Subject: Robot welding cell, fifty a year

Hello,

We equip plants that make welded sheet and machinery parts. They are short of welders, and parts wait between separate spot and arc stations. We want one fenced robot welding cell with a heavy handling arm, a small arc-welding arm and a tilting and turning positioner. Spot welding must happen in the same cell. We expect to place fifty cells a year.

The handling arm is rated for 180 kg, gripper included, the arc arm for 6 kg with its torch, and the positioner for 250 kg with its fixture. Parts on the positioner measure up to 450 x 900 mm. The arc arm also needs a fixed bench of at least 900 x 800 mm. Spot welds lie up to 250 mm in from an edge and need 2.5 kN, with 90 mm of opening between the tips.

Everything fixed to the floor must fit 6.0 x 7.5 m. Our plants can lift 2 t at most in one piece. Heavy parts come in over the top by crane. People walk in, and need a 500 mm clear way. Supervisors must see the work from outside.

Tool faces are ISO 9409-1-160-11-M12 on the handling arm and ISO 9409-1-40-4-M6 on the arc arm. Electrode caps are 16 mm, to ISO 5821. Wire goes up to 1.2 mm, and the torch is rated 350 A. The site has 400 V three-phase at 80 A, air at 6 bar and cooling water at 4 bar. Its arc source and spot inverter stand outside the fence. Expect spatter and dust.

Guarding must follow ISO 13857 and ISO 13855, with safety functions to PL d.

You build robots and welding machinery in a general machine shop, and your boring head stops at 100 mm. Please plan around that.

Regards,
Purchasing, plant equipment

**Design reasoning**

**1. Bring the sheet to the spot gun**

The handling arm could carry the gun, but then something else must load the sheet, and the gun's heavy current and water must follow six axes. I stand the gun on a post. The arm carries the part to it, then on to the positioner for arc welding.

The gun is 1.79 m from the heavy arm's first axis and the positioner 2.48 m. Links of 320, 1,075 and √(1,142² + 200²) mm reach 2.55 m to the wrist centre. The small arm stands 1.29 m from the positioner and reaches 150 + 700 + 600 = 1,450 mm.

The heavy arm is anchored straight to the slab. Positioner, small arm and bench share a 120 mm platform, which keeps their places and hides the cables.

**2. Fence smaller than the arm's reach**

A fence clear of the heavy arm's flange would be 2 x 2.75 = 5.5 m wide inside. The gripper adds at least 0.26 m on each side, so it does not fit 6 m. A hard stop on axis 1 that guards the entrance would also shut the arm off from the gun. So each arm has a safe zone monitor, and the fence stays 5.0 x 6.55 m and 2 m high.

Sheet closes the lower half of each bay, and a 4 mm polycarbonate pane the upper half. A light curtain runs behind the entrance. At full speed the heavy arm keeps 1,600 mm/s x 0.58 s = 930 mm from it, and less when slower. ISO 13855 adds up to 550 mm for a hand over its 1.86 m top, so the zone must grow to 1,480 mm at full speed. At a quarter of that speed it must be 1,600 x 0.18 + 550 = 840 mm, just within the 890 mm that the arm has at the gun. Reset and automatic start are on a stand outside the curtain.

**3. Springs carry the heavy arm's lean**

At full stretch 180 kg acts 2.42 m from axis 2: 180 x 9.81 x 2.42 = 4.3 kN m. With the arm's own weight I estimate 9.5 kN m, twice the drive's 4.8.

- A counterweight 0.5 m behind the axis would need 5,450 / (9.81 x 0.5) = 1.1 t, and take the arm past the 2 t lift.
- Two nested springs of 86 N/mm together pull on a 170 mm crank instead. Upright, the pull passes through the axis and gives no torque. At 85° it is 377 mm x 86 = 32 kN on a 169 mm lever, or 5.5 kN m.

The drive then holds about 4.1 kN m at full stretch and an estimated 4.7 at 45°, with the load's centre at the flange.

The springs pull 0.31 m beside the reducer's bearings: 32 x 0.31 = 10 kN m of tilt. To get that close, the reducer sits on a nose of the frame, inside a cup in the lower arm.

**4. Drives, motor torque times ratio**

| Axis | Available, N m | Rated, N m |
|---|---|---|
| Heavy 1 | 24 x 5 x 35.61 = 4,270 | 3,100 |
| Heavy 2, 3 | 24 x 235 = 5,640 | 4,800 |
| Heavy 4 | 700 x 96/56 = 1,200 | 960 |
| Heavy 5 | 13 x 121 = 1,570 | 960 |
| Heavy 6 | 6.8 x 121 = 820 | 600 |
| Small 1 | 6.8 x 4 x 32.54 = 885 | 490 |
| Small 2 | 6.8 x 141 = 960 | 760 |
| Small 3 | 6.8 x 75/35 x 57 = 830 | 300 |
| Small 4 | 8 x 4 = 32 | 20 |
| Small 5, 6 | 0.64 x 50 = 32 | 11 and 5, set by the reducers |
| Tilt | 6.8 x 5.75 x 34.86 = 1,360 | 1,090 |
| Turn | 6.8 x 121 = 820 | 350 |

- Heavy 3 lifts the payload at 1.34 m: 2.4 kN m, plus the forearm.
- Heavy 4 and 5 allow 960 / (180 x 9.81) = 0.54 m from axis 5, which is 0.34 m ahead of the flange, less the wrist's own weight. Heavy 6 allows 0.34 m aside.
- Small 2 carries 6 x 9.81 x 1.37 = 81 N m of payload. Links and feeder bring it to an estimated 700 N m.

**5. A slim wrist for the torch**

Motors in the small wrist would widen it and load the elbow. Its three 200 W motors sit at the elbow instead, one in the housing and two behind it. Two concentric shafts, mitre gears and a belt in each cheek drive strain wave reducers. Torch and shock sensor weigh 2.2 kg, with their common centre within 0.3 m of axis 5, so they ask under 7 N m of 11.

**6. A positioner held from one side**

A second bearing stand would take the torch's room. I overhang the swing arm: 250 kg at 1.02 m gives 2.5 kN m. With the arm's weight I estimate 4.5, against 8.8 for the reducer's bearings.

The 500 x 1,000 mm fixture plate lies 171 mm below the tilt axis, so the centre of a part 340 mm high falls on that axis. A phenolic cup and glass-epoxy sleeves insulate the faceplate, and a sprung contact takes the weld return past the bearings.

**7. Scissor gun**

A servo cylinder with a 9 kN peak works a 150 mm lever against a 450 mm arm, giving up to 3 kN at the tips. Its 36 mm stroke opens them by about 100 mm. The throat is 275 mm deep.

The arms are 40 mm copper plate. Above the link's pad the fixed one bends with 3,000 x 260 / (40 x 40² / 6) = 73 MPa. Soft copper may yield at that, so half-hard plate must be specified. Its upper pin carries 3 x 550 / 100 = 16.5 kN at full force, so the pins are 42CrMo4, quenched, tempered and ground. Phenolic bushes insulate them.

**8. Leads that move**

Each arm's harness rises through its hollow first reducer and crosses axes 2 and 3 in free loops. The gripper's air and signals run in a 70 mm hose that slides through the holders between its two clamped ends. The wire feeder rides on the small elbow, which keeps the torch cable to 1,090 mm.

**How it is made, at fifty a year**

- *Bases, frames, lower arms:* sand-cast ductile iron. Patterns pay at this volume, and one casting joins reducer seats, stops and cable ways. It asks for draft, core prints and about 5 mm of machining stock.
- *Elbow housings, heavy forearm, deep covers:* sand-cast A356, to save weight on the moving arms.
- *Spur gears:* 16MnCr5, turned, hobbed, case hardened, then ground in the bore.
- *Platform, positioner, pedestal:* mostly S235 plate and tube, cut, folded and welded. Main seats are milled after welding.
- *Fence and cabinet:* tube and sheet, welded and powder coated.
- *Pilots over 100 mm:* circle-milled, with looser fits than bored ones.
- *Bought:* motors, reducers, bearings, torch, feeder, transformer, gun cylinder, clamps, drive units and safety devices.

**Assembly and service**

1. Anchor the platform; add pedestal, bench and torch cleaner.
2. Build up the positioner, then the small arm.
3. Build the heavy arm from its base. Draw the balancer's rod out 2 mm, and slide both eyes onto their pins.
4. Add gun, cabinet and button stand; lay cables before covers close.
5. Erect the fence, and screw the panes on from outside.

Each cycloidal reducer's gear room has a grease inlet and outlet. Hatches open the lower arms. Caps and electrode adaptors are wearing parts.

**Check against the brief**

The changes required before release are not yet in the model: it still has the present axis 2 reducer and motor, with their nose, cup and hub, the unshifted gripper frame, the gun's present moving arm, gun arms of copper with no temper stated, the 930 mm curtain zone and untinted panes, and it lacks the screen against arc glare.

- *Floor space:* met, 5.4 x 6.8 m over fence feet and connection box.
- *2 t lift:* met by estimate. The heavy arm weighs about 1.3 t; to be weighed.
- *180 kg:* missed at long reach. With the load's centre at the flange, axis 2 needs 4.7 kN m of its 4.8; a centre 0.2 m ahead adds 0.35. This gripper also holds a part about 0.5 m aside, where axis 6 allows 600 / (9.81 x 0.5) = 122 kg, less the gripper's share. Before release axis 2 needs a reducer and motor good for 6 kN m, with nose, cup and hub widened to suit, and the gripper's frame must shift across the flange until part and gripper together centre within 0.3 m of axis 6. That centre then lies up to √(0.4² + 0.3²) = 0.5 m from axis 5, 0.3 m more than the flange, and takes axis 2 to an estimated 4.7 + 0.53 = 5.2 kN m. Axes 4 and 5 then carry 180 x 9.81 x 0.5 = 883 N m of their 960, and the wrist's own weight must still be added.
- *6 kg:* not shown. Axis 2 needs an estimated 700 N m of its 760, so the moving parts must be weighed and summed. The wrist allows a centre within 0.18 m of axis 5 and 0.08 m of axis 6.
- *250 kg:* met by estimate. With the table on edge, its centre may lie 0.14 m off the turn axis and, with an estimated 0.5 kN m for the swing arm, (1,090 - 500) / (250 x 9.81) = 0.24 m off the tilt axis.
- *Part size:* met, 500 x 1,000 mm plate.
- *Bench:* size met, 1,060 x 960 mm; reach to be checked. Its farthest corner is 1.92 m from the small arm, out of the torch's reach, but the 900 x 800 mm nearest the arm end at √(0.865² + 1.465²) = 1.70 m. With the torch upright, its tip reaches 0.15 + √(1.30² - 0.32²) + 0.35 = 1.76 m at the bench's face; the torch's poses there are still to be worked out.
- *Spot welds:* opening met, about 100 mm; depth met for flat sheet with new caps only, 275 mm. The force is to be tested at the plant's weld rate: 2.5 kN takes 7.5 kN from the cylinder, under its 9 kN peak but over its 7 kN rating, so its RMS force must be worked out first. At full depth the sheet passes the shut moving arm by only 1 mm, which about 1.2 mm of wear on that arm's cap uses up; its inner edge must be cut back.
- *Tool faces, caps, wire:* met, with 11 M12 on 160 mm, 4 M6 on 40 mm, 16 mm caps and a feeder for 0.8 to 1.2 mm.
- *350 A:* met by the torch's rating; 70 mm² leads carry 5 A/mm².
- *Supply:* not shown. I estimate 79 A RMS with everything at work, against 80; it must be summed for the plant's weld rate, and arc and spot welding interlocked if it comes to more. The spot inverter draws 130 A for 0.3 s, which the cell's 63 A fuse and the site's own must ride through. Air parts take 6 bar; the water flow at 4 bar is to be tested.
- *Walk-in way:* met on one side of the button stand, 560 mm; the other side has 450.
- *View:* met, but the panes do not stop arc glare. Before release they must be of tinted polycarbonate to ISO 25980, and a screen of the same must stand between the arc and the open entrance, clear of the walk-in way.
- *Crane loading:* met, the cell has no roof.
- *Spatter and dust:* to be tested. The cabinet is gasketed and its air filtered.
- *Guarding and PL d:* missed over the curtain until its zone grows; the rest is to be tested. Each safety function's PL is still to be calculated. Stop times and zones are validated at commissioning. The fence keeps people out but would not hold an arm.

Weak spots still open:

- Heavy reducer 2 is tilted with an estimated 10.6 kN m, against about 11 for its present class. The supplier must confirm the tilt for the larger one too.
- The hose limits wrist tilt to about 90°, so the controller cuts that range. Purchasing must say whether any part needs more.
- The 180 and 110 mm bearing seats need closer fits than circle milling promises. Each must be gauged while still too small, and bored to size elsewhere if the mill does not hold the fit.

design.py (build123d, millimetres) builds the pieces and their assembly, and ends with product, the parts list, where each made piece names the folder of its shop programs. Part 1 of 9:

FILE: design.py
"""Robot welding cell: a heavy handling arm, a small arc-welding arm, a two-axis positioner and a stationary spot gun inside a fence."""

import math
from bisect import bisect
from collections import defaultdict, namedtuple
from contextlib import contextmanager
from functools import cache
from itertools import accumulate

from build123d import *


X, Y, Z = Vector(1, 0, 0), Vector(0, 1, 0), Vector(0, 0, 1)


def at(origin, normal, x=None):
    """The face through origin that looks along normal."""
    return Plane(origin, x or (Y if abs(normal.X) > 0.9 else X), normal)


def flip(face):
    return Plane(face.origin, face.x_dir, -face.z_dir)


def beside(face, u, v=0, turn=0):
    """The same face about another centre, turned about its normal."""
    return Plane(face.location * Location((u, v, 0), (0, 0, turn)))


def on(frame, face=Plane.XY):
    """A face that is given in a frame, as it lies outside that frame."""
    return Plane((frame.location if isinstance(frame, Plane) else frame) * face.location)


def polar(radius, angle):
    return (radius * math.cos(math.radians(angle)), radius * math.sin(math.radians(angle)))


def radial(face, radius, angle, height=0):
    """The face that looks outward from a cylinder about another face's normal."""
    return on(face, Plane((*polar(radius, angle), height), Z, polar(1, angle)))


def ring(pcd, count, start=None):
    """A bolt circle; it straddles the x axis unless its first angle is given."""
    return [polar(pcd / 2, (180 / count if start is None else start) + k * 360 / count) for k in range(count)]


def corners(width, height, u=0, v=0):
    return [(u + a * width / 2, v + b * height / 2) for a, b in ((1, 1), (-1, 1), (-1, -1), (1, -1))]


def moved(points, to):
    return [(u + to[0], v + to[1]) for u, v in points]


def across(points):
    """The same points on a face that looks the other way."""
    return [(u, -v) for u, v in points]


# ---------------------------------------------------------------- Materials and finishes
IRON, CAST_ALU, ALU, ALU_HARD, ALU_SHEET = "ductile iron", "aluminium A356", "aluminium 6061-T6", "aluminium 7075-T6", "aluminium 5052-H32"
STEEL, SHEET, C45, CRMO, GEAR_STEEL = "mild steel S235", "steel DC01", "steel C45", "alloy steel 42CrMo4", "case-hardening steel 16MnCr5"
ORANGE, YELLOW, GREY, DECK_GREY, DARK = "#f5791f paint", "#e6e112 paint", "#878984 paint", "#626064 paint", "#3d3e3e paint"
MAROON, RED, TEAL, NAVY, GREEN = "#560808 paint", "#e00808 paint", "#035c5c paint", "#0b0b52 paint", "#0b5c12 paint"
WHITE, LIGHT, BLACK, BRIGHT = "#efece4 paint", "#cfcfcf paint", "#141414 paint", "steel"

# ---------------------------------------------------------------- Fits and fasteners
PILOT_PLAY, RUN_PLAY, PRESS, SEAT = 0.04, 0.06, 0.04, 0.01  # on diameter, taken on the shaft; SEAT is k5
SHRINK = 0.02  # taken off a bore that grips a bearing, or a shaft which also carries bearings
PILOT_DEPTH, LEAD, STOCK, DRAFT = 5, 0.5, 5, 2
END_PLAY, FACING, MARK_D, LOCATING_PIN = 0.05, 2, 3, (12, 24)  # FACING is cut off a plate once it is welded
PITCH = {3: 0.5, 4: 0.7, 5: 0.8, 6: 1, 8: 1.25, 10: 1.5, 12: 1.75, 16: 2, 20: 2.5}
CLEAR = {3: 3.4, 4: 4.5, 5: 5.5, 6: 6.6, 8: 9, 10: 11, 12: 13.5, 14: 15.5, 16: 17.5, 20: 22, 24: 25}
HEAD = {3: 5.5, 4: 7, 5: 8.5, 6: 10, 8: 13, 10: 16, 12: 18, 16: 24, 20: 30}
SINK = {3: 6, 4: 8, 5: 10, 6: 12, 8: 16, 10: 18, 12: 20, 14: 24, 16: 26, 20: 33}
SOCKET = {3: 2.5, 4: 3, 5: 4, 6: 5, 8: 6, 10: 8, 12: 10, 16: 14, 20: 17}
NUT = {10: (16, 8.4), 12: (18, 10.8), 16: (24, 14.8), 24: (36, 21.5)}
CENTRE = [(0, 0)]
PORT_D, PORT_PITCH, PORT_THREAD, PORT_PLUG = 10, 1, 11, 8  # M10 x 1 for a DIN 906 plug or a DIN 71412 nipple


def tight(d):
    """A turned shaft that is pressed into an H7 bore of d."""
    return d + (PRESS if d <= 30 else 0.06 if d <= 62 else 0.09)


def gripping(bearing):
    """The bore, N7 or P7, that grips a bearing's outer ring; ball and spherical bearings are ordered with C3 clearance for it."""
    return bearing.outside - (SHRINK if bearing.outside <= 50 else 0.03 if bearing.outside <= 120 else 0.08)


def register(d):
    """A milled bore for a pilot of d."""
    return d + 0.06 if d > 100 else d


# ---------------------------------------------------------------- Bought drives
# Diameters, masses and torques are those of their catalogue classes; pilots, lengths and bolt circles must be checked against the supplier's drawing
# A reducer's origin is the middle of its output face, and its body lies toward -z.
Reducer = namedtuple("Reducer", "size flange_d body_d length flange_at flange_t pcd count m screw out_d out_pcd out_count out_m bore grams")
RV320C = Reducer("RV-320C", 440, 380, 120, 40, 30, 410, 16, 12, 50, 350, 290, 12, 16, 130, 80000)
RV500N = Reducer("RV-500N", 325, 284, 137, 38, 24, 305, 20, 12, 45, 260, 190, 12, 16, 58, 57000)
RV200C = Reducer("RV-200C", 345, 290, 102, 40, 24, 317, 12, 12, 45, 260, 194, 12, 12, 110, 55700)
RV100N = Reducer("RV-100N", 208, 178, 80, 28, 16, 193, 12, 8, 30, 160, 124, 8, 10, 36, 13900)
RV100T = Reducer("through-bolted RV-100N", 208, 178, 80, 60, 12, 193, 12, 8, 30, 160, 130, 8, 10, 36, 14000)
RV60N = Reducer("RV-60N", 183, 158, 70, 22, 16, 171, 12, 6, 30, 140, 120, 8, 8, 36, 8900)
RV50C = Reducer("RV-50C", 222, 190, 75, 28, 16, 206, 8, 8, 30, 170, 134, 8, 10, 66, 14600)
SHARED_REDUCERS = {"heavy shoulder": "heavy arm", "heavy elbow": "heavy arm", "heavy turn": "turn", "positioner turn": "turn"}  # these differ only in their input shafts
Wave = namedtuple("Wave", "size flange_d body_d length flange_at flange_t pcd count m screw out_d grams")
WAVE17, WAVE14 = Wave(17, 62, 48, 26, 14, 10, 56, 10, 3, 16, 36, 460), Wave(14, 55, 42, 27, 10, 15, 49, 6, 3, 20, 31, 350)
WAVE_RATIO, WAVE_STUB, WAVE_SCREWS = 50, (14, 16), ring(18, 6)
# A motor's origin is the middle of its mounting face, its shaft points to +z, and its socket looks to +x.
Motor = namedtuple("Motor", "name flange flange_t length pilot pcd m screw shaft shaft_l key socket_at socket_d")
LARGE_MOTOR = Motor("Large motor", 180, 18, 260, 114, 200, 12, 35, 32, 60, 10, 234, 23)
MEDIUM_MOTOR = Motor("Medium motor", 130, 12, 200, 110, 145, 8, 25, 22, 45, 6, 178, 23)
SMALL_MOTOR = Motor("Small motor", 100, 10, 170, 80, 115, 6, 20, 19, 40, 6, 150, 23)
ROLL_MOTOR = Motor("Heavy roll gear motor", 130, 12, 290, 110, 145, 10, 35, 50, 58, 14, 258, 23)
TWIST_MOTOR = Motor("Small roll gear motor", 60, 8, 160, 50, 70, 4, 20, 14, 29, 5, 142, 15)
WRIST_MOTOR = TWIST_MOTOR._replace(name="Wrist motor", length=120, socket_at=106)
# Two motors lie under covers. They have an angled M17 socket on the rear cap, whose plug lies across the cap and is screwed on before the cover is.
COVERED_MOTOR = SMALL_MOTOR._replace(name="Covered motor", socket_at=SMALL_MOTOR.length + 13, socket_d=17)
MOTOR_PLUG, PLUG_MOUTH, PLUG_THREAD = (22, 50), -22, 10
Bearing = namedtuple("Bearing", "name kind bore outside width grams")
B32926 = Bearing("Bearing 32926", "taper roller bearing 32926, 130 x 180 x 32", 130, 180, 32, 2400)
B6014 = Bearing("Bearing 6014", "sealed ball bearing 6014, 70 x 110 x 20", 70, 110, 20, 600)
B22209 = Bearing("Bearing 22209", "sealed spherical roller bearing BS2-2209-2RS, 45 x 85 x 28", 45, 85, 28, 660)
B61912 = Bearing("Bearing 61912", "sealed ball bearing 61912, 60 x 85 x 13", 60, 85, 13, 200)
B6204 = Bearing("Bearing 6204", "sealed ball bearing 6204 with C4 clearance, 20 x 47 x 14", 20, 47, 14, 106)
B6302 = Bearing("Bearing 6302", "sealed ball bearing 6302, 15 x 42 x 13", 15, 42, 13, 82)
B6300 = Bearing("Bearing 6300", "sealed ball bearing 6300, 10 x 35 x 11", 10, 35, 11, 53)
B3900 = Bearing("Bearing 3900", "sealed double-row ball bearing 3900, 10 x 22 x 10", 10, 22, 10, 15)
Gear = namedtuple("Gear", "module teeth width")
BACKLASH = 0.03  # of the module, on each gear
# Motor 4 of each arm sits in an eccentric ring, which is turned until the last gear pair has no play
Eccentric = namedtuple("Eccentric", "d collar_d collar_t bore throw")
H4_ECCENTRIC, S4_ECCENTRIC = Eccentric(124, 132, 4, 70, 0.3), Eccentric(58, 62, 2, 24, 0.15)
# Stops of the small arm's axes 2 and 3: a buffered pin in the lower arm runs between the ears of a ring, which the reducer's screws clamp
# Angles are seen from the robot's right, from forward through up; sense is the way that the pin goes as the axis counts up.
StopPin = namedtuple("StopPin", "d seat out buffer_d ring_t")
Stop = namedtuple("Stop", "reducer pin radius angle sense span mark")
SMALL_PIN, STOP_OVERRUN, STOP_EAR, PIN_HEAD = StopPin(20, 28, 23, 34, 8), 1, 16, 2
S2_STOP, S3_STOP = Stop(RV100N, SMALL_PIN, 124, 90, -1, (-90, 150), 135), Stop(RV60N, SMALL_PIN, 112, -90, 1, (-245, 65), 60)
# Stops of the heavy arm's axes 2 and 3: polyurethane dampers, squeezed between flat faces
# Axis 2: lugs on the lower arm meet two dampers on a block in the frame. With 180 kg at full speed one takes 2.3 kJ and the fall in 38 mm, at 150 kN.
# Axis 3: the stop ring's sector meets two dampers on a lug of the lower arm. One takes 0.6 kJ and the fall in 26 mm, at 90 kN.
Damper = namedtuple("Damper", "wide thick length radius y")
H2_DAMPER, H3_DAMPER, DAMPER_PLATE = Damper(100, 100, 100, 275, -10), Damper(80, 38, 70, 208, -198), 6
H2_SPAN, H2_DAMPER_ANGLES = (-65, 85), (-120, -84)
H3_SPAN, H3_MARK, H3_LUG_T, H3_RING_T, H3_SHOE_T, H3_SECTOR = (-180, 70), 145, 50, 15, 25, (172, 268)


def centres(a, b):
    return a.module * (a.teeth + b.teeth) / 2


def case_face(joint, reducer):
    """The face on which a reducer's flange is bolted."""
    return joint.offset(-reducer.flange_at - reducer.flange_t)


# ---------------------------------------------------------------- Heavy arm (x forward, y left, z up from its foot)
HEAVY_AT = Location((450, 2500, 0), (0, 0, -90))
H_SHOULDER, H_LOWER, H_RISE, H_FORE, H_FLANGE = Vector(320, 0, 780), 1075, 200, 1142, 200
THROUGH_SINK, CASE_WALL = 13, 4

# Base
H1 = at((0, 0, 160), -Z)
H_FOOT = [(140, 75, 270), (-652, 285, 60), (-652, -285, 60), (140, -75, 270)]
H_FOOT_HIGH, H_BOX_HIGH, H_BASE_WALL, H_BASE_SEAT, H_BASE_EDGE, H_BASE_RAMP = 100, 215, 24, 36, 18, (-305, -190)
H_ANCHORS, H_ANCHOR_SEAT = corners(400, 560, -20), 45
H_SOCKETS = at((-694, 0, 150), -X)
H_STOP, STOP_D, STOP_DEEP, STOP_HIGH, STOP_COLLAR, STOP_KEEPER = at((-350, 0, 213), Z), 50, 88, 72, (64, 6), [(-42, 0)]
STOP_BUFFER, STOP_LUG = (70, 56), [(234, 200, 366, 21), (400, 200, 372, 25)]
H_CABLE_WAY, H_CABLE_TUBE, H_TUBE_SEAL, H_GEAR_ROOF, H_DOME_TOP = 110, 90, (100, 120, 12), 320, 350
H_GREASE_PLUGS = [(0, -105), (10, 115)]  # fill and vent
# Connector plate and boards, alike in both bases
SOCKET_PLATE, SOCKET_WINDOW, SOCKET_SCREWS = (340, 90, 3), (312, 66), corners(326, 60)
SOCKET_AT, BOARD_AT, SMB_AT, BOARD_INLET, BRAKE_PLUG_Y = (-85, 0), (38, 0), (122, 0), (-41, 0), 20
BOARD, BOARD_SCREWS, BOARD_RISE, BRAKE_BUTTONS = (100, 60, 1.6), corners(90, 50), 12, [(-30 + 12 * k, 0) for k in range(6)]
SOCKET_CUTOUT, SOCKET_FIXING = (112, 35), corners(130, 32)  # bulkhead housing of size 24 B
SMB_FIXING, BUTTON_GUARD_T = [(26, 0), (-26, 0)], 8

# Turning frame
# The bowl is lofted through bands round four circles: front right, front left, rear left, and the stern under the balancer's ear.
H_BOWL = {225: [(4, -4, 231), (4, 4, 231), (-4, 4, 231), (-4, -4, 231)],
          305: [(58, -23, 245), (88, 31, 210), (-30, 0, 243), (-80, -68, 198)],
          385: [(140, -40, 250), (240, 92, 153), (-58, 2, 246), (-320, -182, 105)],
          465: [(190, -51, 251), (370, 137, 112), (-70, 5, 247), (-470, -223, 73)],
          545: [(208, -58, 252), (424, 160, 93), (-76, 8, 248), (-541, -240, 68)]}
H_BOWL_TOP, H_BOWL_WALL, H_DECK_WALL, H_BOWL_FLOOR = max(H_BOWL), 16, 14, 283
H_APRON, H_LUG_SLOT, H_TROUGH = ((150, H_BOWL_TOP), (330, 445)), (338, -72), (146, -488, 48)  # slope under the arm; radius and side; radius and ends
H_WELL = [(0, -80, 60), (0, 140, 60), (-140, 66, 142), (-228, -80, 60)]
H_POST, H_POST_Y, H_POST_LEANS, H_POST_EDGES = (180, 70, 507), (86, 249), (2, 4), (10, 55)  # radius and ends of the foot
H_POST_ROOM = [(500, 102, 228, 180), (560, 104, 228, 180), (600, 126, 212, 175), (690, 128, 190, 160)]
H_EAR_R, H_EAR_Y, H_EAR_FACE, H_EAR_SEAT, H2_GEAR_WALL = 50, (-290, -226), -285, 38, 18
H_CORE_PAD = Plane((H_SHOULDER.X, H_POST_Y[1] + 2, H_BOWL_TOP), X, (0, 15, 1))  # the print of the gear room's core stands against it
H_BLOCK_FOOT, H_BLOCK_Y, H_BLOCK_ROOM_X = 275, (-66, 86), (223, 277)
H_BLOCK_ROOM = [(-46, 312, 12), (30, 312, 12), (120, 350), (120, 482), (-42, 482, 12)]
H1_PINION, H1_WHEEL, H1_ANGLE, H1_WHEEL_BORE = Gear(2.5, 23, 30), Gear(2.5, 115, 28), 180, 126
H1_MOTOR = at((*polar(centres(H1_PINION, H1_WHEEL), H1_ANGLE), 346), Z)
# Reducer 2 stands on a nose of the post, inside the lower arm's hub, so that its bearings lie near the balancer's pull
H2_NOSE_D, H2_NOSE_FLARE, H2_NOSE_MARK_Y, H2_ROOM_D, H2_ROOM = 332, (60, 100), 50, 276, 112  # the gear room reaches back to the motor's wall
H2, H2_WALL, H2_SEAL, H2_SEAL_AT = at(H_SHOULDER - Y * 65, -Y), 26, (55, 90, 10), 8
H2_MOTOR = flip(H2.offset(-RV500N.length - H2_ROOM - H2_WALL))
# A short lug behind each frame's post clamps the harness, which runs on to the lower arm in a free loop
STAY_T, STAY_SCREWS, STAY_EYES, STAY_EYE_D = 6, [(135, 14), (135, -14)], [(228, 33), (228, -33)], 50
H_STAY, HEAVY_BUNDLE, SMALL_BUNDLE = beside(H2_MOTOR, 0, 0, -155), 37, 22
HOSE_PAD, HOSE_PAD_SCREWS = at((-200, -285, 400), -Y), [(0, -20), (0, 6)]

# Lower arm (along x from axis 2; its +z is the robot's back)
H_LOWER_ROWS = [(-215, -222, 38, -215, 215, 4, 0), (130, -232, 28, -200, 192, 3.6, 0), (330, -255, -35, -150, 128, 3.4, 0),
                (560, -285, -100, -128, 92, 3.4, 0), (780, -325, -178, -128, 96, 3.4, 0), (930, -348, -222, -136, 124, 3.6, 0),
                (1230, -352, -246, -155, 155, 4, 0)]
H_LOWER_ROOM = [(-195, -200, 4, -195, 195, 3.4, 0), (130, -216, 6, -185, 177, 3.4, 0), (205, -216, -14, -167, 154, 3.4, 0),
                (330, -243, -48, -137, 115, 3.4, 0), (560, -273, -113, -116, 80, 3.4, 0), (780, -313, -191, -116, 84, 3.4, 0), (915, -332, -232, -118, 104, 3.4, 0)]
H_ARM_FOOT, H_ARM_HEAD = at((0, H2.origin.Y, 0), -Y), at((H_LOWER, -240, 0), -Y)
H_COLLAR, H_COLLAR_D, H_CUP_D, H_CUP_WALL, H_CUP_JOINS = at((0, 42, 0), Y), 408, H2_NOSE_D + 12, 18, 100  # the hub's cup turns round the frame's nose
H_HUB_WALL, H_HATCH, H_HATCH_D, H_HATCH_SCREWS = 36, at((0, -228, 0), -Y), 226, ring(250, 6)
H_HEAD_OUT, H_HEAD_RECESS = -366, -282
H_LUG_TIP, H_LUG_ROOT, H_LUG_Y, H_GUSSET_Y = 32, 205, (-62, 42), (-37, 17)
H_SECTOR_FLOOR, H_SECTOR_RAMP, H_SECTOR_WALL = -221, 60, 18
H_CABLE_HOLES, H_CABLE_WALLS, H_CABLE_CORE = [(300, -135), (680, -226)], (116, 80), (76, -66, 69)
RAIL_BOSSES, RAIL_BOSS_Y = [(460, 0), (660, 0)], -330

BAL_SPAN, BAL_CRANK, BAL_ANGLE, BAL_Y = 880, 170, 12, H_EAR_FACE - 21
BAL_WAY = Vector(math.cos(math.radians(BAL_ANGLE)), 0, math.sin(math.radians(BAL_ANGLE)))
BAL_PIVOT, BAL_LENGTH = H_SHOULDER - BAL_WAY * BAL_SPAN + Y * BAL_Y, BAL_SPAN - BAL_CRANK
BAL_EAR = at((BAL_PIVOT.X, H_EAR_FACE, BAL_PIVOT.Z), -Y)
BAL_PIN = at((-BAL_CRANK * BAL_WAY.Z, -228, BAL_CRANK * BAL_WAY.X), -Y)
BAL_D, BAL_WALL, BAL_REAR, BAL_FRONT, BAL_CAP = 273, 5, 62, 562, 18
ROD_D, ROD_BORE, PLUG_D, GUIDE_D, PISTON_T, ROD_END = 80, 62, 64, 54, 22, 640
SPRING_AT, SPRING_FREE = BAL_REAR + BAL_CAP + 2 + PISTON_T, 645
SPRING_GRADE = "52CrMoV4 to EN 10089, ground bar, hardened and tempered to 1600 MPa"
SPRING_LENGTH, OUTER_SPRING, INNER_SPRING = BAL_FRONT - BAL_CAP - SPRING_AT, (254, 26), (190, 19)
OUTER_COILS, INNER_COILS, SPIGOT, SPIGOT_HIGH = 6.5, 9.5, (OUTER_SPRING[0] - 2 * OUTER_SPRING[1] - 2, INNER_SPRING[0] + 2), 12
EYE_T, EYE_R, EYE_LIP, PIN_CAP_T, RACE_LAND = 30, 58, 3, 18, 54
PIN_D, PIN_DEEP, PIN_BOSS, RACE_Y = 60, 60, 100, BAL_Y - EYE_T / 2 + EYE_LIP + B22209.width

# Elbow housing (origin on axis 3)
H3, H3_MOTOR, H3_RECESS, H3_RECESS_WALL = at((0, -240, 0), -Y), at((0, 85, 0), Y), 256, 20
H_ROLL = at((0, 0, H_RISE), X)
H_BARREL = [(0, -145), (138, -145), (156, -110, 40), (160, 0), (154, 170, 60), (128, 225), (0, 225)]
H_BARREL_ROOM = [(0, -175), (78, -175), (80, -100), (134, -106, 10), (139, 0), (134, 180, 6), (120, 180, 6), (114, 128, 8), (80, 130), (82, 183), (92, 183), (92, 255), (0, 255)]
H_FRONT, H_REAR, H_TOP = H_ROLL.offset(220), flip(H_ROLL.offset(-140)), at((0, 0, 364), Z)
H4_PINION, H4_WHEEL = Gear(3, 56, 32), Gear(3, 96, 30)
H4_CENTRES, GEAR_PLATE_T, GEAR_PLATE_SCREWS = centres(H4_PINION, H4_WHEEL), 20, ring(224, 6)
GEAR_CASE, GEAR_CASE_HIGH = [(0, 0, 168), (H4_CENTRES, 0, 108)], 56
GEAR_CASE_SCREWS = [polar(160, a) for a in (72, 130, 180, 230, 288)] + [(H4_CENTRES + u, v) for u, v in (polar(100, 35), polar(100, -35))]
TUBE_D, TUBE_BORE, TUBE_FLANGE, TUBE_FACE, SHIM = 130, 80, 190, 225, 1
TUBE_SCREWS, WHEEL_SCREWS, H4_BEARINGS = ring(166, 12), ring(105, 8), (-146, 145)
SHELF = [(-365, 72, 20), (235, 72, 20), (260, 300, 60), (250, 490, 20), (-10, 545), (-60, 625, 15), (-240, 580, 20), (-255, 480, 20), (-200, 430, 30), (-235, 190, 40), (-365, 160, 20)]
SHELF_T, SHELF_Y, SHELF_CLAMPS, SHELF_RIB = 8, 108, [(-340, 114), (195, 120)], (-80, 425)
SHELF_SCREWS = corners(150, 36, 0, SHELF_Y)

# Forearm and wrist (origin at the wrist centre)
H_FORE_ROWS = [(-925, -108, 108, -108, 108, 2), (-885, -105, 105, -105, 105, 2), (-820, -88, 88, -88, 88, 2), (-600, -84, 84, -84, 84, 2),
               (-500, -104, 104, -94, 94, 2.4), (-400, -126, 126, -108, 108, 3), (-120, -126, 126, -112, 112, 3.6)]
H_FORE_ROOM = [(-880, -60, 60, -60, 60, 2), (-820, -70, 70, -70, 70, 2), (-600, -68, 68, -68, 68, 2), (-500, -88, 88, -78, 78, 2.4),
               (-400, -106, 106, -92, 92, 3), (-186, -104, 104, -92, 92, 3.4)]
H_FORE_FACE = at((TUBE_FACE - H_FORE - 3, 0, 0), -X)
H5_GEAR, H5_GEAR_AT, IDLER_FOOT = Gear(2, 65, 14), 23, 18
H5_STEP = centres(H5_GEAR, H5_GEAR)
CHEEK, CHEEK_Y, FORK_GAP = [(0, 0, 124), (-2 * H5_STEP, 0, 124)], 134, 103
CHEEK_SCREWS = [polar(116, 40), (-H5_STEP, 116), (-2 * H5_STEP + polar(116, 140)[0], polar(116, 140)[1])]
CHEEK_SCREWS += [(u, -v) for u, v in CHEEK_SCREWS]
H5, LEFT_CHEEK, RIGHT_CHEEK = at((0, 74, 0), -Y), at((0, CHEEK_Y, 0), Y), at((0, -CHEEK_Y, 0), -Y)
ANVIL_CAP, ANVIL_CAP_AT = (40, 7), 10  # diameter and width, and its place in the wall
TILT_PLATE_D, TILT_PLATE_SCREWS, TRUNNION_FACE = 172, ring(192, 4), at((0, -79, 0), -Y)
H6, TILT_REAR, TILT_REAR_SCREWS = at((176, 0, 0), X), at((-90, 0, 0), -X), ring(122, 4)
TURN_PLATE_T, TURN_PLATE_SCREWS = 14, ring(136, 4, 0)
TILT_COVER_HIGH, LEAD_WAY_Y = 20, -52
H_TOOL_HOLES, H_TOOL_PIN = ring(160, 12, 0)[1:], [(80, 0)]  # ISO 9409-1-160-11-M12

# Dress pack
HOSE_D, CLAMP_HIGH, CLAMP_T, CLAMP_SCREWS = 70, 90, 20, [(-28, 0), (28, 0)]
GUARD_D, GUARD_LENGTH, GUARD_LEAN, RAIL_T = 150, 360, 18, 8
GUARD_MIDDLE = Vector(690, -470, 70)
HOSE_STAY, STAY_X, STAY_WIDE = moved([(0, 364), (0, 442), (-171, 442), (-171, 580), (-276, 580)], (HOSE_PAD.origin.Y - RAIL_T / 2, 0)), HOSE_PAD.origin.X, 50
STAY_CLAMP = Vector(STAY_X, HOSE_STAY[-1][0] + 45, HOSE_STAY[-1][1] + RAIL_T / 2 + CLAMP_HIGH)

# ---------------------------------------------------------------- Small arm (x forward, y left, z up from its foot)
LINE_Y, DECK_Z, PEDESTAL_TOP = 50, 120, 740
SMALL_AT = Location((1330, LINE_Y, PEDESTAL_TOP), (0, 0, 180))
S_SHOULDER, S_LOWER, S_FORE, S_FLANGE = Vector(150, 0, 486), 700, 600, 65
S1 = at((0, 0, 165), -Z)
S_FOOT, S_BODY = [(0, 0, 246), (-356, 176, 48), (-356, -176, 48)], [(0, 0, 150), (-372, 160, 30), (-372, -160, 30)]
S_FOOT_HIGH, S_FOOT_EDGE, S_FOOT_CONE, S_BOLT_POCKET = 72, 26, ((214, 71), (140, 112)), 60
S_BODY_HIGH, S_BODY_EDGE, S_BASE_WALL, S_BASE_SEAT, S_CABLE_WAY, S_CABLE_TUBE = 158, 20, 9, 22, 60, 36
S_BOLTS, S_BOLT_SEAT, S_SOCKETS = [polar(220, a) for a in (35, 105, -105, -35)], 40, at((-390, 0, 78), -X)
S_PINS, S_TUBE_SEAL, S_GEAR_ROOF, S_GREASE_PLUGS = [polar(220, a) for a in (111, -111)], (42, 55, 8), 266, [(30, 65), (-20, 72)]
S_SKIRT, S_SKIRT_Z, S_SKIRT_EDGE, S_SKIRT_WALL = [(262, -45, 72), (-4, 0, 208), (-135, 95, 90), (-135, -95, 90), (-4, 0, 208)], (204, 287), 56, 13
S_POST, S_POST_Y, S_POST_LEANS, S_POST_EDGES = (165, -30, 322), (-90, 2), (1.2, 1.5), (10, 36)  # radius and ends of the foot
S_POST_ROOM, S_POST_WAY = [(0, 0, 146), (-100, -162, 40), (95, -162, 40)], [(0, -205, 22), (58, -205, 22)]
S_NOTCH = [(*p, 60) for p in corners(220, 160, 290, -258)]  # room for the lower arm at the end of its range
S1_PINION, S1_WHEEL, S1_WHEEL_BORE = Gear(1.5, 28, 18), Gear(1.5, 112, 16), 62
S1_MOTOR = at((-centres(S1_PINION, S1_WHEEL), 0, 284), Z)
S_LIFTING_LUG, S_LUG_Y, S_EYE = [(-13, 470), (110, 470), (110, 628), (-9, 644, 27)], (-57, -33), (17, 614)
S2, S2_WALL, MOTOR_HOOD_SCREWS = at(S_SHOULDER - Y * 118, -Y), 16, ring(176, 4, 0)
S2_MOTOR = flip(S2.offset(-RV100N.length - 2 - S2_WALL))
S_STAY, S_CORE_NECK = beside(S2_MOTOR, 0, 0, -162), at(S2.offset(-68).origin, -Z)
S_LOWER_ROWS = [(-125, -234, -122, -125, 125, 4, 0), (110, -242, -124, -112, 104, 3.6, 0), (280, -250, -128, -80, 72, 3.4, 0),
                (520, -242, -140, -68, 66, 3.4, 0), (620, -238, -148, -80, 80, 3.6, 0), (796, -234, -150, -96, 96, 4, 0)]
S_LOWER_ROOM = [(-113, -222, -142, -113, 113, 3.4, 0), (110, -232, -138, -102, 94, 3.4, 0), (280, -241, -137, -71, 63, 3.4, 0),
                (520, -233, -149, -59, 57, 3.4, 0), (620, -228, -166, -70, 70, 3.4, 0), (785, -222, -169, -85, 85, 3.4, 0)]
S_ARM_FOOT, S_ARM_HEAD, S_HUB_WALL = at((0, -118, 0), -Y), at((S_LOWER, -145, 0), -Y), 20
S_HATCH_Y, HATCH_D, HATCH_SCREWS, S_CABLE_HOLES = -240, 146, ring(162, 4), [(200, -186), (560, -192)]
S_CABLE_WALLS, S_CABLE_CORE = (72, 56), (44, -42, 48)
S3, S3_PINION, S3_WHEEL, S3_WHEEL_BORE = at((0, -145, 0), -Y), Gear(2, 35, 16), Gear(2, 75, 14), 30
S3_MOTOR = at((0, -32, -centres(S3_PINION, S3_WHEEL)), Y)
S_HOUSING = [(-104, -88, 92, -58, 130, 3.4), (-50, -92, 96, -60, 135, 3.4), (0, -94, 98, -62, 138, 3.4)]
S_NOSE = [(0, -94, 98, -62, 138, 3.4), (70, -86, 88, -60, 124, 3), (125, -64, 64, -58, 74, 2.3), (154, -56, 56, -56, 56, 2)]
S_HOUSING_ROOM = [(-85, -46, 80, -34, 121, 3.4), (10, -46, 86, -36, 126, 3.4), (60, -46, 78, -36, 117, 3), (112, -40, 56, -32, 70, 2.4)]
S_FRONT, S_REAR, S_TOP = at((150, 0, 0), X), at((-100, 0, 0), -X, Z), at((-30, 0, 132), Z)
S4_PINION, S4_WHEEL, WRIST_PINION = Gear(1, 32, 8), Gear(1, 128, 10), Gear(1, 32, 8)
S4_CENTRES, WRIST_CENTRES, CROSS_X = centres(S4_PINION, S4_WHEEL), centres(WRIST_PINION, WRIST_PINION), -84
TAIL, TAIL_T, TAIL_HIGH, TAIL_WAY = [(0, 0, 96), (84, -48, 48), (84, 48, 48)], 12, 176, [(74, 44)]
TAIL_PLATE_SCREWS, TAIL_HOOD_SCREWS = [(10, 62), (92, 56), (92, -56), (10, -62)], [(-89, 0), (50, 89), (125, 0), (50, -89)]
HOOD_ENTRY, TAIL_ENTRY = at((0, 78, COVERED_MOTOR.socket_at), Y), (78, 0)
CONSOLE_HIGH, CONSOLE_BORE, CONSOLE_SCREWS, FEEDER_FOOT_SCREWS = 32, 102, [polar(56, a) for a in (75, 105, -105, -75)], [(-46, 0), (30, 0)]
S4_WHEEL_LIP, S4_WHEEL_SCREWS = 2, [polar(25.5, hand * a) for hand in (1, -1) for a in (45, 90, 135)]  # on the forearm's end, clear of the wrist motors' pinions
DRUM_D, DRUM_HIGH, DRUM_FLOOR, DRUM_SCREWS = 126, 95, 4, [(0, 42), (0, -42)]
S_FORK_FACE, S_FORK_SCREWS, S_CHEEK_Y, S_FORK_GAP = at((-160, 0, 0), -X), ring(95, 6), 42, 30
S_CHEEK, S_CHEEK_SCREWS = [(0, 0, 53), (CROSS_X, 0, 53)], [(CROSS_X / 2, 42), (CROSS_X / 2, -42)]
Mitre = namedtuple("Mitre", "module teeth width front back")
LARGE_MITRE, SMALL_MITRE = Mitre(2, 24, 8, 19, 28), Mitre(1.5, 20, 6, 11, 17.5)
OUTER_SHAFT, INNER_SHAFT = (15, -136), (8, -146)  # diameter and rear end
SHAFT_BEARINGS, BUSH_FLANGE, GEAR_SHIM = (S_REAR.origin.X - 25, S_FORE + S_FORK_FACE.origin.X - 9), 1.5, 3
PULLEY_TEETH, PULLEY_D, PULLEY_WIDE, PULLEY_OUT, BELT_WIDE, BELT_T = 24, 22.2, 8, 57, 6, 1.3
ROLLER_AT, ROLLER_D, ROLLER_THROW, ROLLER_SEAT = (CROSS_X / 2, 11), 19, [(1.5, 0)], 11
S5, S6, CHEEK_COVER_SEAT = at((0, 22, 0), -Y), at((56, 0, 0), X), 15
ADAPTER_NECK, ADAPTER_HIGH = 15, 27
S_TOOL_HOLES, S_TOOL_PIN, SENSOR_SCREWS = ring(40, 4), [(20, 0)], ring(72, 4)  # ISO 9409-1-40-4-M6
TORCH_GRIP, TORCH_LEAN, TORCH_SCREW = Vector(0, -48, 163), 30, at((10, 36, 0), X)  # on the shock sensor: y up, z forward
FEEDER_Z, FEEDER_SCREWS, FEEDER_RIB = 190, corners(160, 60, -230), 20  # a rib under the housing's roof gives the bracket's screws 19 mm of thread
FEEDER_REAR, FEEDER_INLETS, INLET_LONG = -380, ((50, 24), (95, 10)), 45  # height and size of the inlets for the weld package and the wire

# ---------------------------------------------------------------- Positioner (x along the tilt axis, origin on the floor under the faceplate)
POSITIONER_AT = Location((40, LINE_Y, 0))
P_TILT, P_HEAD_T, P_HUB_T = at((-966, 0, 1020), X), 80, 30
P_WHEEL, P_WHEEL_BORE, P_CABLE_WAY, P_CABLE_TUBE, P_TUBE_SEAL = Gear(1.5, 161, 16), 106, 90, 70, (80, 100, 10)
P_MOTOR_AT = (0, centres(S1_PINION, P_WHEEL))  # on the back of the head wall, under the axis; motor and pinion are those of the small arm's axis 1
P_TURN, P_TABLE_T, P_FACE_Z = at((0, 0, 783), Z), 50, 838
P_STAND = [(-1640, DECK_Z), (-985, DECK_Z), (-985, 580), (-1480, 580)]
P_STAND_WIDE, P_STAND_T, P_STAND_TOP, P_STAND_BOLTS, P_HEAD_BOLTS = 500, 10, 600, corners(380, 560, -1232), corners(140, 240, -1215)
P_PINS, P_SMB_AT, P_STAND_TOOLING = [(-1215, 150), (-1215, -150)], (100, 330), corners(400, 440, -1232)
P_HEAD_WIDE, P_HEAD_TOP, P_HEAD_CORNER, P_FOOT, P_FOOT_T, P_HOOD = 372, 1246, 40, (-1400, -1010), 20, (-1230, -977)
P_COVER = [(9, None, 1224), (135, None, 1220), (138, 760, 1219.8), (170, 792, 1218), (275, 890, 1130)]  # depth behind the hood, underside and top
P_COVER_ROOM = [(-3, None, 1216.4), (127, None, 1212.2), (130, 763, 1212), (167, 800, 1210), (266, 893, 1127)]
P_COVER_WALL, P_COVER_LIP, P_COVER_SCREWS, P_COVER_RIB = 8, (166, 6), [(-1385, 110), (-1385, -110)], (850, 60, 170)  # the rib's height, diameter and length
P_RIB, P_ARM_RIB = (16, 10, 150), (-345, 530)
P_ARM_WIDE, P_ARM_T, P_SKIN_T, P_TOOLING = 340, 6, 4, corners(280, 280)
P_CAP_Z, P_ARM_TOP = (1150, 1226), [(-772, 815), (-772, 775), (-170, 742)]
P_ARM_BELLY = [(-971, 596), (-900, 596), (-190, 440), (100, 440), (158, 693)]
FIXTURE, FIXTURE_SCREWS, FIXTURE_PINS, FIXTURE_SEAT, LOCATOR_AT = (500, 1000, 12), ring(200, 4), ring(200, 2, 90), 1, (-150, 400)
FACEPLATE_D, CUP_D, CONTACT_AT, CONTACT_SCREWS, SLEEVE_FLANGE = 290, 150, (-128, 0), [(0, 40), (0, -40)], 4
FIXTURE_HOLES = corners(420, 920) + corners(420, 300) + corners(140, 600)  # for the clamps that come with each workpiece

# ---------------------------------------------------------------- Grease ports (face, depth) of each gear room; those of axis 1 stand with the frames
H2_PORTS = [(beside(H2_MOTOR, 0, v), H2_WALL + 1) for v in (106, -106)]
H3_PORTS = [(radial(H3_MOTOR, 126, angle, -55), 42) for angle in (15, 165)]
H4_BEARING_PORTS = [(radial(H_ROLL, 155, 135, 136), 24), (radial(H_ROLL, 158, 135, -60), 24)]
H4_GEAR_PORTS = [(radial(Plane.XY, GEAR_CASE[0][2] - 1, angle, 22), 18) for angle in (100, -155)]
H5_PORTS = [(at((-share * H5_STEP, hand * (CHEEK[0][2] - 0.5), 16), Y * hand), 18) for share, hand in ((0.5, 1), (1.5, -1))]
H6_PORTS = [(radial(H6, 95, angle, -RV60N.length - 1), 19) for angle in (90, -90)]
S2_PORTS = [(beside(S2_MOTOR, 0, v), S2_WALL + 1) for v in (66, -66)]
S3_PORTS = [(beside(radial(S3, 96, -15, -81), 0, 48), 40), (radial(S3_MOTOR, 68, 90, -28), 29)]
S5_PORTS = [(at((-70, 0, hand * S_CHEEK[0][2]), Z * hand), 26) for hand in (1, -1)]
S6_PORTS = [(radial(Plane.XY, 36, angle, 15), 21) for angle in (90, -90)]
P_TILT_PORTS = [(beside(flip(Plane.XY), *polar(112, angle)), 24) for angle in (40, -90)]
P_TURN_PORTS = [(at((160, y, 18), X), 106) for y in (50, -50)]

# ---------------------------------------------------------------- Gripper (x left, y up, z out of the heavy arm's flange)
GRIP_TUBE, GRIP_BLOCK, GRIP_Z, GRIP_SEAT, GRIP_PAIR, GRIP_TOP, GRIP_BOTTOM = 60, 80, 60, 10, 110, 390, -330
GRIP_CLAMPS = [(-190, GRIP_TOP, -1, -1), (-730, GRIP_TOP, -1, 1), (-300, GRIP_BOTTOM, 1, -1)]  # x, its tube, side of the tube, way of the jaw
JAW_T, JAW_REACH, JAW_SADDLE, JAW_RISER, PIVOT_Z, CLAMP_WIDE, CLAMP_FACE = 40, 250, 140, 20, 200, 56, 38
JAW_LINE, GRIP_COLLAR = GRIP_BLOCK / 2 + JAW_RISER + JAW_T / 2, (74, 70)  # from the beam to the middle of jaw and clamp
JAW_TOP, JAW_SHIMS, JAW_PAD_T, JAW_PAD_SCREWS = 2, 2, 10, [(-11, 0), (11, 0)]
JAW_SADDLE_SCREWS, JAW_CLAMP_SCREWS = corners(46, 56, JAW_SADDLE, GRIP_Z - PIVOT_Z), [(-84, 0), (-46, 0)]
CLAMP_SOCKET, VALVE_INPUTS = (-54, -138), (86, 68, 50)

# ---------------------------------------------------------------- Spot gun (origin on the floor under its post)
GUN_AT, GUN_POST, GUN_DECK, GUN_WIDE, HANGER_T = Location((-1350, 2505, 0)), 528, 553, 100, 10
GUN_ANCHORS, GUN_DECK_SCREWS = corners(170, 170), corners(176, 166)
# A scissor gun, drawn shut on two sheets. Its lever is 1 : 3, so that 9 kN at the rod press the tips with 3 kN, and 36 mm of stroke open them by 100. The throat is 275 deep.
GUN_PIVOT, GUN_TIP, GUN_SHEETS, GUN_STROKE = (-10, 925), (8, 1375), 2, 36
GUN_AXIS, GUN_EYE_Z, GUN_YOKE_Z, GUN_ARM_PINS = -160, 650, 1085, [(105, 925), (105, 825)]
GUN_DRIVE_SIZE, GUN_DRIVE_Z, GUN_ROD_D, GUN_NUT_Z, GUN_SOCKET = 76, (700, 985), 30, (890, 930), at((GUN_AXIS, 38, 740), Y)
ARM_T, ARM_HEAD, YOKE_BASE, GUN_PIN_D, GUN_BUSH_D, INSULATION = 40, 46, (-60, -36), 20, 25, 3
TRAFO_X, TRAFO_TOP, GUN_TRAFO_SCREWS, HANGER_SLOT = (-95, 110), 788, corners(150, 160, 8, 675), (8, 675)
CAP_CONE, CAP_SOCKET, CAP_TAPER, CAP_HIGH = 12, 9.5, 1 / 10, 20  # ISO 5821
ADAPTOR_M, ADAPTOR_THREAD, ADAPTOR_NECK, ADAPTOR_TIP, ADAPTOR_BORE = 16, 12, 8, 8, 7
WATER_TUBE, WATER_PORTS, NIPPLE_HIGH = (-33, 14), (-37, -23), 16  # along the electrode, from the arm's face
POLE_X, POLE_T, POLE_TOP, SHUNT_LUG, SHUNT_SCREWS = 52, 20, 990, (64, 30, 10), [(-23, 0), (23, 0)]
SHUNT_POLE, SHUNT_ON_ARM = at((POLE_X, 46, 972), Y), (-100, GUN_YOKE_Z + 13)
LINK_WIDE, LINK_T, LINK_SCREWS = SHUNT_LUG[0], 10, [(-15, 0), (15, 0)]
LINK_ENDS = at((POLE_X, -SHUNT_POLE.origin.Y, SHUNT_POLE.origin.Z), -Y), at((POLE_X, -ARM_T / 2, 1085), -Y)

# ---------------------------------------------------------------- Fence
CELL_X, CELL_NEAR, CELL_FAR, FENCE_HIGH, POST = 2500, -2500, 4000, 2000, 50
BAY, SHORT_BAY, MID_RAIL, LOW_RAIL, LOW_RAIL_SIZE, FOOT_T, GUSSET_T, FOOT_REACH = 1175, 675, 900, 125, 30, 20, 8, 140
FENCE_BOLTS, FOOT_ANCHORS = (1100, 1800), [(0, -50), (0, -FOOT_REACH)]
# A clear pane closes the upper half of each bay. It laps the outside of rails and uprights, so that a push presses it onto the frame all round
PANE_T, PANE_SIDE_LAP, PANE_RAIL_LAP, PANE_NOTCH = 4, 23, 45, 36
PANE_Z, PANE_SPAN = (FENCE_HIGH - POST / 2 + MID_RAIL) / 2, FENCE_HIGH - POST / 2 - MID_RAIL
PANE_M, PANE_HOLE, PANE_WASHER, PANE_SCREW_REACH = 6, 9, (19, 3), 17
PANE_RAIL_SCREWS, PANE_INSET = {BAY: (-525, 0, 525), SHORT_BAY: (-275, 275)}, 10  # from the middle of a rail, and from the side of an upright
# The light curtain runs behind the button stand, from mullion to mullion, so that no button can be reached from inside it
CURTAIN_X, CURTAIN_Y = -2290, (-POST / 2 - BAY, CELL_FAR - 1.5 * POST - BAY)
# The heavy arm could reach past the curtain to the button stand, and no stop on axis 1 can prevent it, since the gun stands on that side. Its zone monitor keeps
# arm and gripper as far from the curtain as a hand gets while they stop (ISO 13855): 930 mm at full speed (0.58 s), falling to 400 mm at a quarter of it (0.18 s),
# and never less. At the gun they are 890 mm away. Both monitors also stop their arm 200 mm short of the fence, and 600 mm short of its outer face
# at heights from 1400 to 2700, where a hand can reach over the top rail (ISO 13857)

# ---------------------------------------------------------------- Platform and what stands on it
DECK_X, DECK_T, BEAM, PAD_T = (-2000, 2200), 12, (60, 100), 8
FAR_DECK, NEAR_DECK, DUCT, DUCT_WAY = (-740, 500), (-1825, -746), (-2130, -1835, 4020), 70
PEDESTAL_AT, PEDESTAL_PLATE, PEDESTAL_COLUMN, PEDESTAL_BOLTS = (1380, LINE_Y), (640, 560, 20), (440, 384), corners(570, 490) + corners(200, 490)
PEDESTAL_TOOLING = corners(560, 532)
TABLE_AT, TABLE_TOP, TABLE_Z, TABLE_LEG, TABLE_LEGS = (835, -1095), (1060, 960, 20), 590, 60, (1000, 900)

TABLE_SLOTS, TABLE_TOOLING, TABLE_BOLTS = (-300, -100, 100, 300), corners(800, 780), corners(TABLE_LEGS[0] - 120, TABLE_LEGS[1])
TABLE_SLOT_DEEP, TABLE_STUDS = 6, range(-400, 401, 100)
FAR_JOISTS, NEAR_JOISTS = (-1970, -1435, -950, 100, 1160, 1600, 2170), (-1970, -1200, 100, 1380, 2170)
WORKPIECE_AT, BRACKET_AT = (790, -1125), (1195, -760)
CLEANER_AT, CLEANER_Z, CLEANER_BOLTS = (1930, -300), 450, [(0, 58), (0, -58)]
REAMER_SCREWS, CUTTER_SCREWS = [(0, 110), (0, -50)], [(-20, -200), (20, -200)]
CABINET_AT, MODULE, MODULE_T, PLINTH, MODULE_GAP = (-1870, -1470), (520, 700, 660), 2, 40, 20
CABINET_BOLTS, DOOR_DEEP, DOOR_SCREWS, STRIP_WIDE, STRIP_BUTTONS = corners(400, 560, 260), 22, (20, 640), 130, (288, 500)
DOOR_EDGE, SILL_SCREWS, SHELL_FLANGE, GASKET, GASKET_GAP = MODULE[1] / 2 - 18, [(240, 0)], 30, (10, 3), 2
PANEL_SCREWS = [*(u for u, _ in SILL_SCREWS), DOOR_EDGE]
DOOR_SPAN, STRIP_SPAN = (4 - MODULE[1] / 2, MODULE[1] / 2 - STRIP_WIDE - GASKET_GAP), (MODULE[1] / 2 - STRIP_WIDE, MODULE[1] / 2 - 4)
HINGE_AT, HINGE_HEIGHTS, RAIL_INSET, RAIL_WIDE = (-3, -MODULE[1] / 2 - 6), (80, 580), (30, 20), 30
SHELL_EARTH, DOOR_EARTH, STRIP_EARTH = at((120, MODULE[1] / 2 - MODULE_T, 120), -Y), *(at((MODULE_T - DOOR_DEEP, y, 120), X) for y in (-280, 288))
DECK_EARTH = {name: at((FAR_JOISTS[0] + BEAM[0] / 2, y, PAD_T + BEAM[1] / 2), X) for name, y in (("Far", -200), ("Near", -1150))}
UNIT, UNIT_WIDTHS, UNIT_EARS, UNIT_PLACES, HANDLE_SCREWS = (420, 280), (160, 130, 110), corners(90, 446), (-190, 25, 215), [(0, 60), (0, -60)]
VENT_D, VENTS = 60, [(y, z - MODULE[2] / 2) for y in (-308, -75, 125) for z in (160, 235, 310, 385)]  # between the units, under the rear hood
DOOR_LOCK, LOCK_D, DOOR_SWING = at((-DOOR_DEEP, DOOR_SPAN[1] - 30, 480), -X), 22, 90
WELD_BOX_AT, WELD_BOX, WELD_BOX_ANCHORS = (CELL_X + 160, -480), (120, 400, 100), [(0, 230), (0, -230)]
WELD_LEADS = {"spot": (170, 20), "torch": (110, 24), "positioner return": (50, 15), "table return": (0, 15), "weld control": (-100, 8), "weld supply": (-160, 22)}  # place along y, diameter
CABINET_WAY, CABINET_SLOT, WAY_D, BEAM_WAYS, JOIST_WAY, RISER_AT, P_WAY = (130, 0), (120, 510), 74, (-1800, -1680), -100, (1850, 140), (-1320, 0)
# Each lead leaves by a gland of its own in the cabinet's bottom: module, unit, place along y, and diameter
CABINET_LEADS = {
    "heavy": (0, 0, -225, 22), "small": (0, 1, 25, 16), "gun": (0, 2, 150, 12), "tilt": (0, 2, 190, 10), "turn": (0, 2, 225, 8),
    "near earth": (1, 0, -235, 7), "far earth": (1, 0, -205, 7), "mains": (1, 0, -160, 24), "weld supply": (1, 0, -110, 22),
    "weld control": (1, 1, -50, 8), "cleaner": (1, 1, -15, 8), "far curtain": (1, 1, 20, 6), "near curtain": (1, 1, 55, 6), "stand": (1, 1, 90, 8),
}
Gland = namedtuple("Gland", "m least most flats high")
GLANDS, GLAND_LANES, GLAND_FOOT, GLAND_PLAY, GLAND_BARB = (Gland(20, 6, 13, 24, 26), Gland(32, 13, 25, 36, 34)), (155, 100), 12, 0.3, 0.6
FAN, FAN_HOLE, FAN_SCREWS, FAN_AT = (255, 50, 40), 220, corners(220, 220), at((200, MODULE[1] / 2, MODULE[2] / 2), Y)
MAINS_CLAMP, MAINS_CLAMP_AT, MAINS_POST, MAINS_PAIR = (66, 30, 36), at((MODULE_T - DOOR_DEEP, 283, 360), X), 42, 17
MONITOR, MONITOR_AT = (160, 70, 40), at((140, MODULE[1] / 2, 585), Y)
STAND_AT, STAND_HIGH, BUTTON_BOX, BUTTON_PITCH, BUTTON_HOLE = (-2400, 720), 960, (86, 440, 60), 80, 22.5
STAND_ANCHORS = ring(370, 3)
PENDANT_Y = 1.5 * BUTTON_PITCH  # the teach pendant's socket, under the button box
TABLE_STUD, TABLE_WAY = at((TABLE_AT[0] - TABLE_LEGS[0] / 2, TABLE_AT[1] + (TABLE_LEGS[1] + TABLE_LEG) / 2, 200), Y), (335, -530)  # weld return

# ================================================================ Sculpted bodies
def section(x, y0, y1, z0, z1, n, mid, slope):
    """The outline across X at x: y0 to y1 wide at height mid, z0 to z1 high. n: 2 an ellipse, 6 nearly square. Both halves lean in by the draft."""
    y, half, edges = (y0 + y1) / 2, (y1 - y0) / 2, []
    for high in (z1 - mid, z0 - mid):
        lean = min(slope * abs(high), 0.6 * half)
        turns = [k * math.pi / 400 for k in range(401)]
        rise = [abs(math.sin(t)) ** (2 / n) if 0 < k < 400 else 0 for k, t in enumerate(turns)]
        fine = [(x, y + (half - lean * r) * math.copysign(abs(math.cos(t)) ** (2 / n), math.cos(t)), mid + high * r) for t, r in zip(turns, rise)]
        run = [0, *accumulate(math.dist(a, b) for a, b in zip(fine, fine[1:]))]
        spots = [(bisect(run, s := run[-1] * k / 12) - 1, s) for k in range(1, 12)]
        between = [Vector(fine[i]) + (Vector(fine[i + 1]) - Vector(fine[i])) * ((s - run[i]) / (run[i + 1] - run[i])) for i, s in spots]
        ways = [Vector(0, -lean, way * high).normalized() * (run[-1] / 12) for way in (1, -1)]
        edges.append(Edge.make_spline([Vector(fine[0]), *between, Vector(fine[-1])], ways, parameters=list(range(13)), scale=False))
    return Wire(edges)


def rounded(row, depth, how):
    """Rows that close an end over depth: a "dome", a barrel about "y" or "z", or "flat" with an edge of that radius."""
    x, y0, y1, z0, z1, n, mid = row
    y, out = (y0 + y1) / 2, []
    for f in (0.12, 0.2, 0.3, 0.4, 0.5, 0.6, 0.7, 0.8, 0.87, 0.93, 0.97, 0.99, 1):
        fy, fz = {"dome": (f, f), "y": (1, f), "z": (f, 1 - 0.1 * math.sqrt(1 - f * f)), "flat": (1, 1)}[how]
        edge = abs(depth) * (1 - f) * (how == "flat")
        out.append((x + depth * (1 - math.sqrt(1 - f * f)), y + (y0 - y) * fy + edge, y + (y1 - y) * fy - edge,
                    mid + (z0 - mid) * fz + edge, mid + (z1 - mid) * fz - edge, n, mid))
    return out


def even(rows):
    """Rows at even steps, on curves that pass through the given ones and never overshoot them."""
    steps = [math.hypot(b[0] - a[0], max(abs(v - u) for u, v in zip(a[1:5], b[1:5]))) for a, b in zip(rows, rows[1:])]
    rates = [[(v - u) / h for u, v in zip(a, b)] for a, b, h in zip(rows, rows[1:], steps)]
    slopes = [rates[0], *([2 * p * q / (p + q) if p * q > 0 else 0 for p, q in zip(a, b)] for a, b in zip(rates, rates[1:])), rates[-1]]
    out, count = [], min(max(round(sum(steps) / 30), 2 * len(rows), 12), 36)
    for i in range(count):
        s, k = i * sum(steps) / (count - 1), 0
        while k < len(steps) - 1 and s > steps[k]:
            s, k = s - steps[k], k + 1
        t, h = s / steps[k], steps[k]
        out.append([(1 + 2 * t) * (1 - t) ** 2 * a + t * (1 - t) ** 2 * h * p + t * t * (3 - 2 * t) * b + t * t * (t - 1) * h * q
                    for a, b, p, q in zip(rows[k], rows[k + 1], slopes[k], slopes[k + 1])])
    return out


def body(rows, start=None, end=None, draft=DRAFT, along=Plane.XY):
    """A smooth solid along X through rows (x, y0, y1, z0, z1, n, mid). start, end: (depth, kind) closes that end inside the first or last x."""
    rows = [(*r[:6], r[6] if len(r) > 6 else (r[3] + r[4]) / 2) for r in rows]
    if start:
        rows = rounded(rows[0], *start) + rows[1:]
    if end:
        rows = rows[:-1] + rounded(rows[-1], -end[0], end[1])[::-1]
    rows = even(rows)
    near = [(rows[max(k - 1, 0)], rows[min(k + 1, len(rows) - 1)]) for k in range(len(rows))]
    steep = [min(math.hypot(1, max(abs(b[1] - a[1]), abs(b[2] - a[2])) / (b[0] - a[0])), 4) for a, b in near]
    return Solid.make_loft([along * section(*r, math.tan(math.radians(draft)) * s) for r, s in zip(rows, steep)])


def cored(rows, start, end):
    """A core along X through the rows of a body. Its box is cut with flat facets that touch each section"""
    rows = rounded(rows[0], *start)[::2] + rows[1:-1] + rounded(rows[-1], -end[0], end[1])[::-12]
    normals = [polar(1, half + angle) for half in (0, 180) for angle in (DRAFT, 22, 45, 68, 90, 112, 135, 158, 180 - DRAFT)]
    wires = []
    for x, y0, y1, z0, z1, n, mid in rows:
        power = n / (n - 1)
        lines = [(u, v, (abs(u * (y1 - y0) / 2) ** power + abs(v * ((z1 if v > 0 else z0) - mid)) ** power) ** (1 / power) - 1) for u, v in normals]
        wires.append(Wire.make_polygon([(x, (y0 + y1) / 2 + (p * d - q * b) / (a * d - b * c), mid + (a * q - c * p) / (a * d - b * c))
                                        for (a, b, p), (c, d, q) in zip(lines, lines[1:] + lines[:1])]))
    return Solid.make_loft(wires, ruled=True)
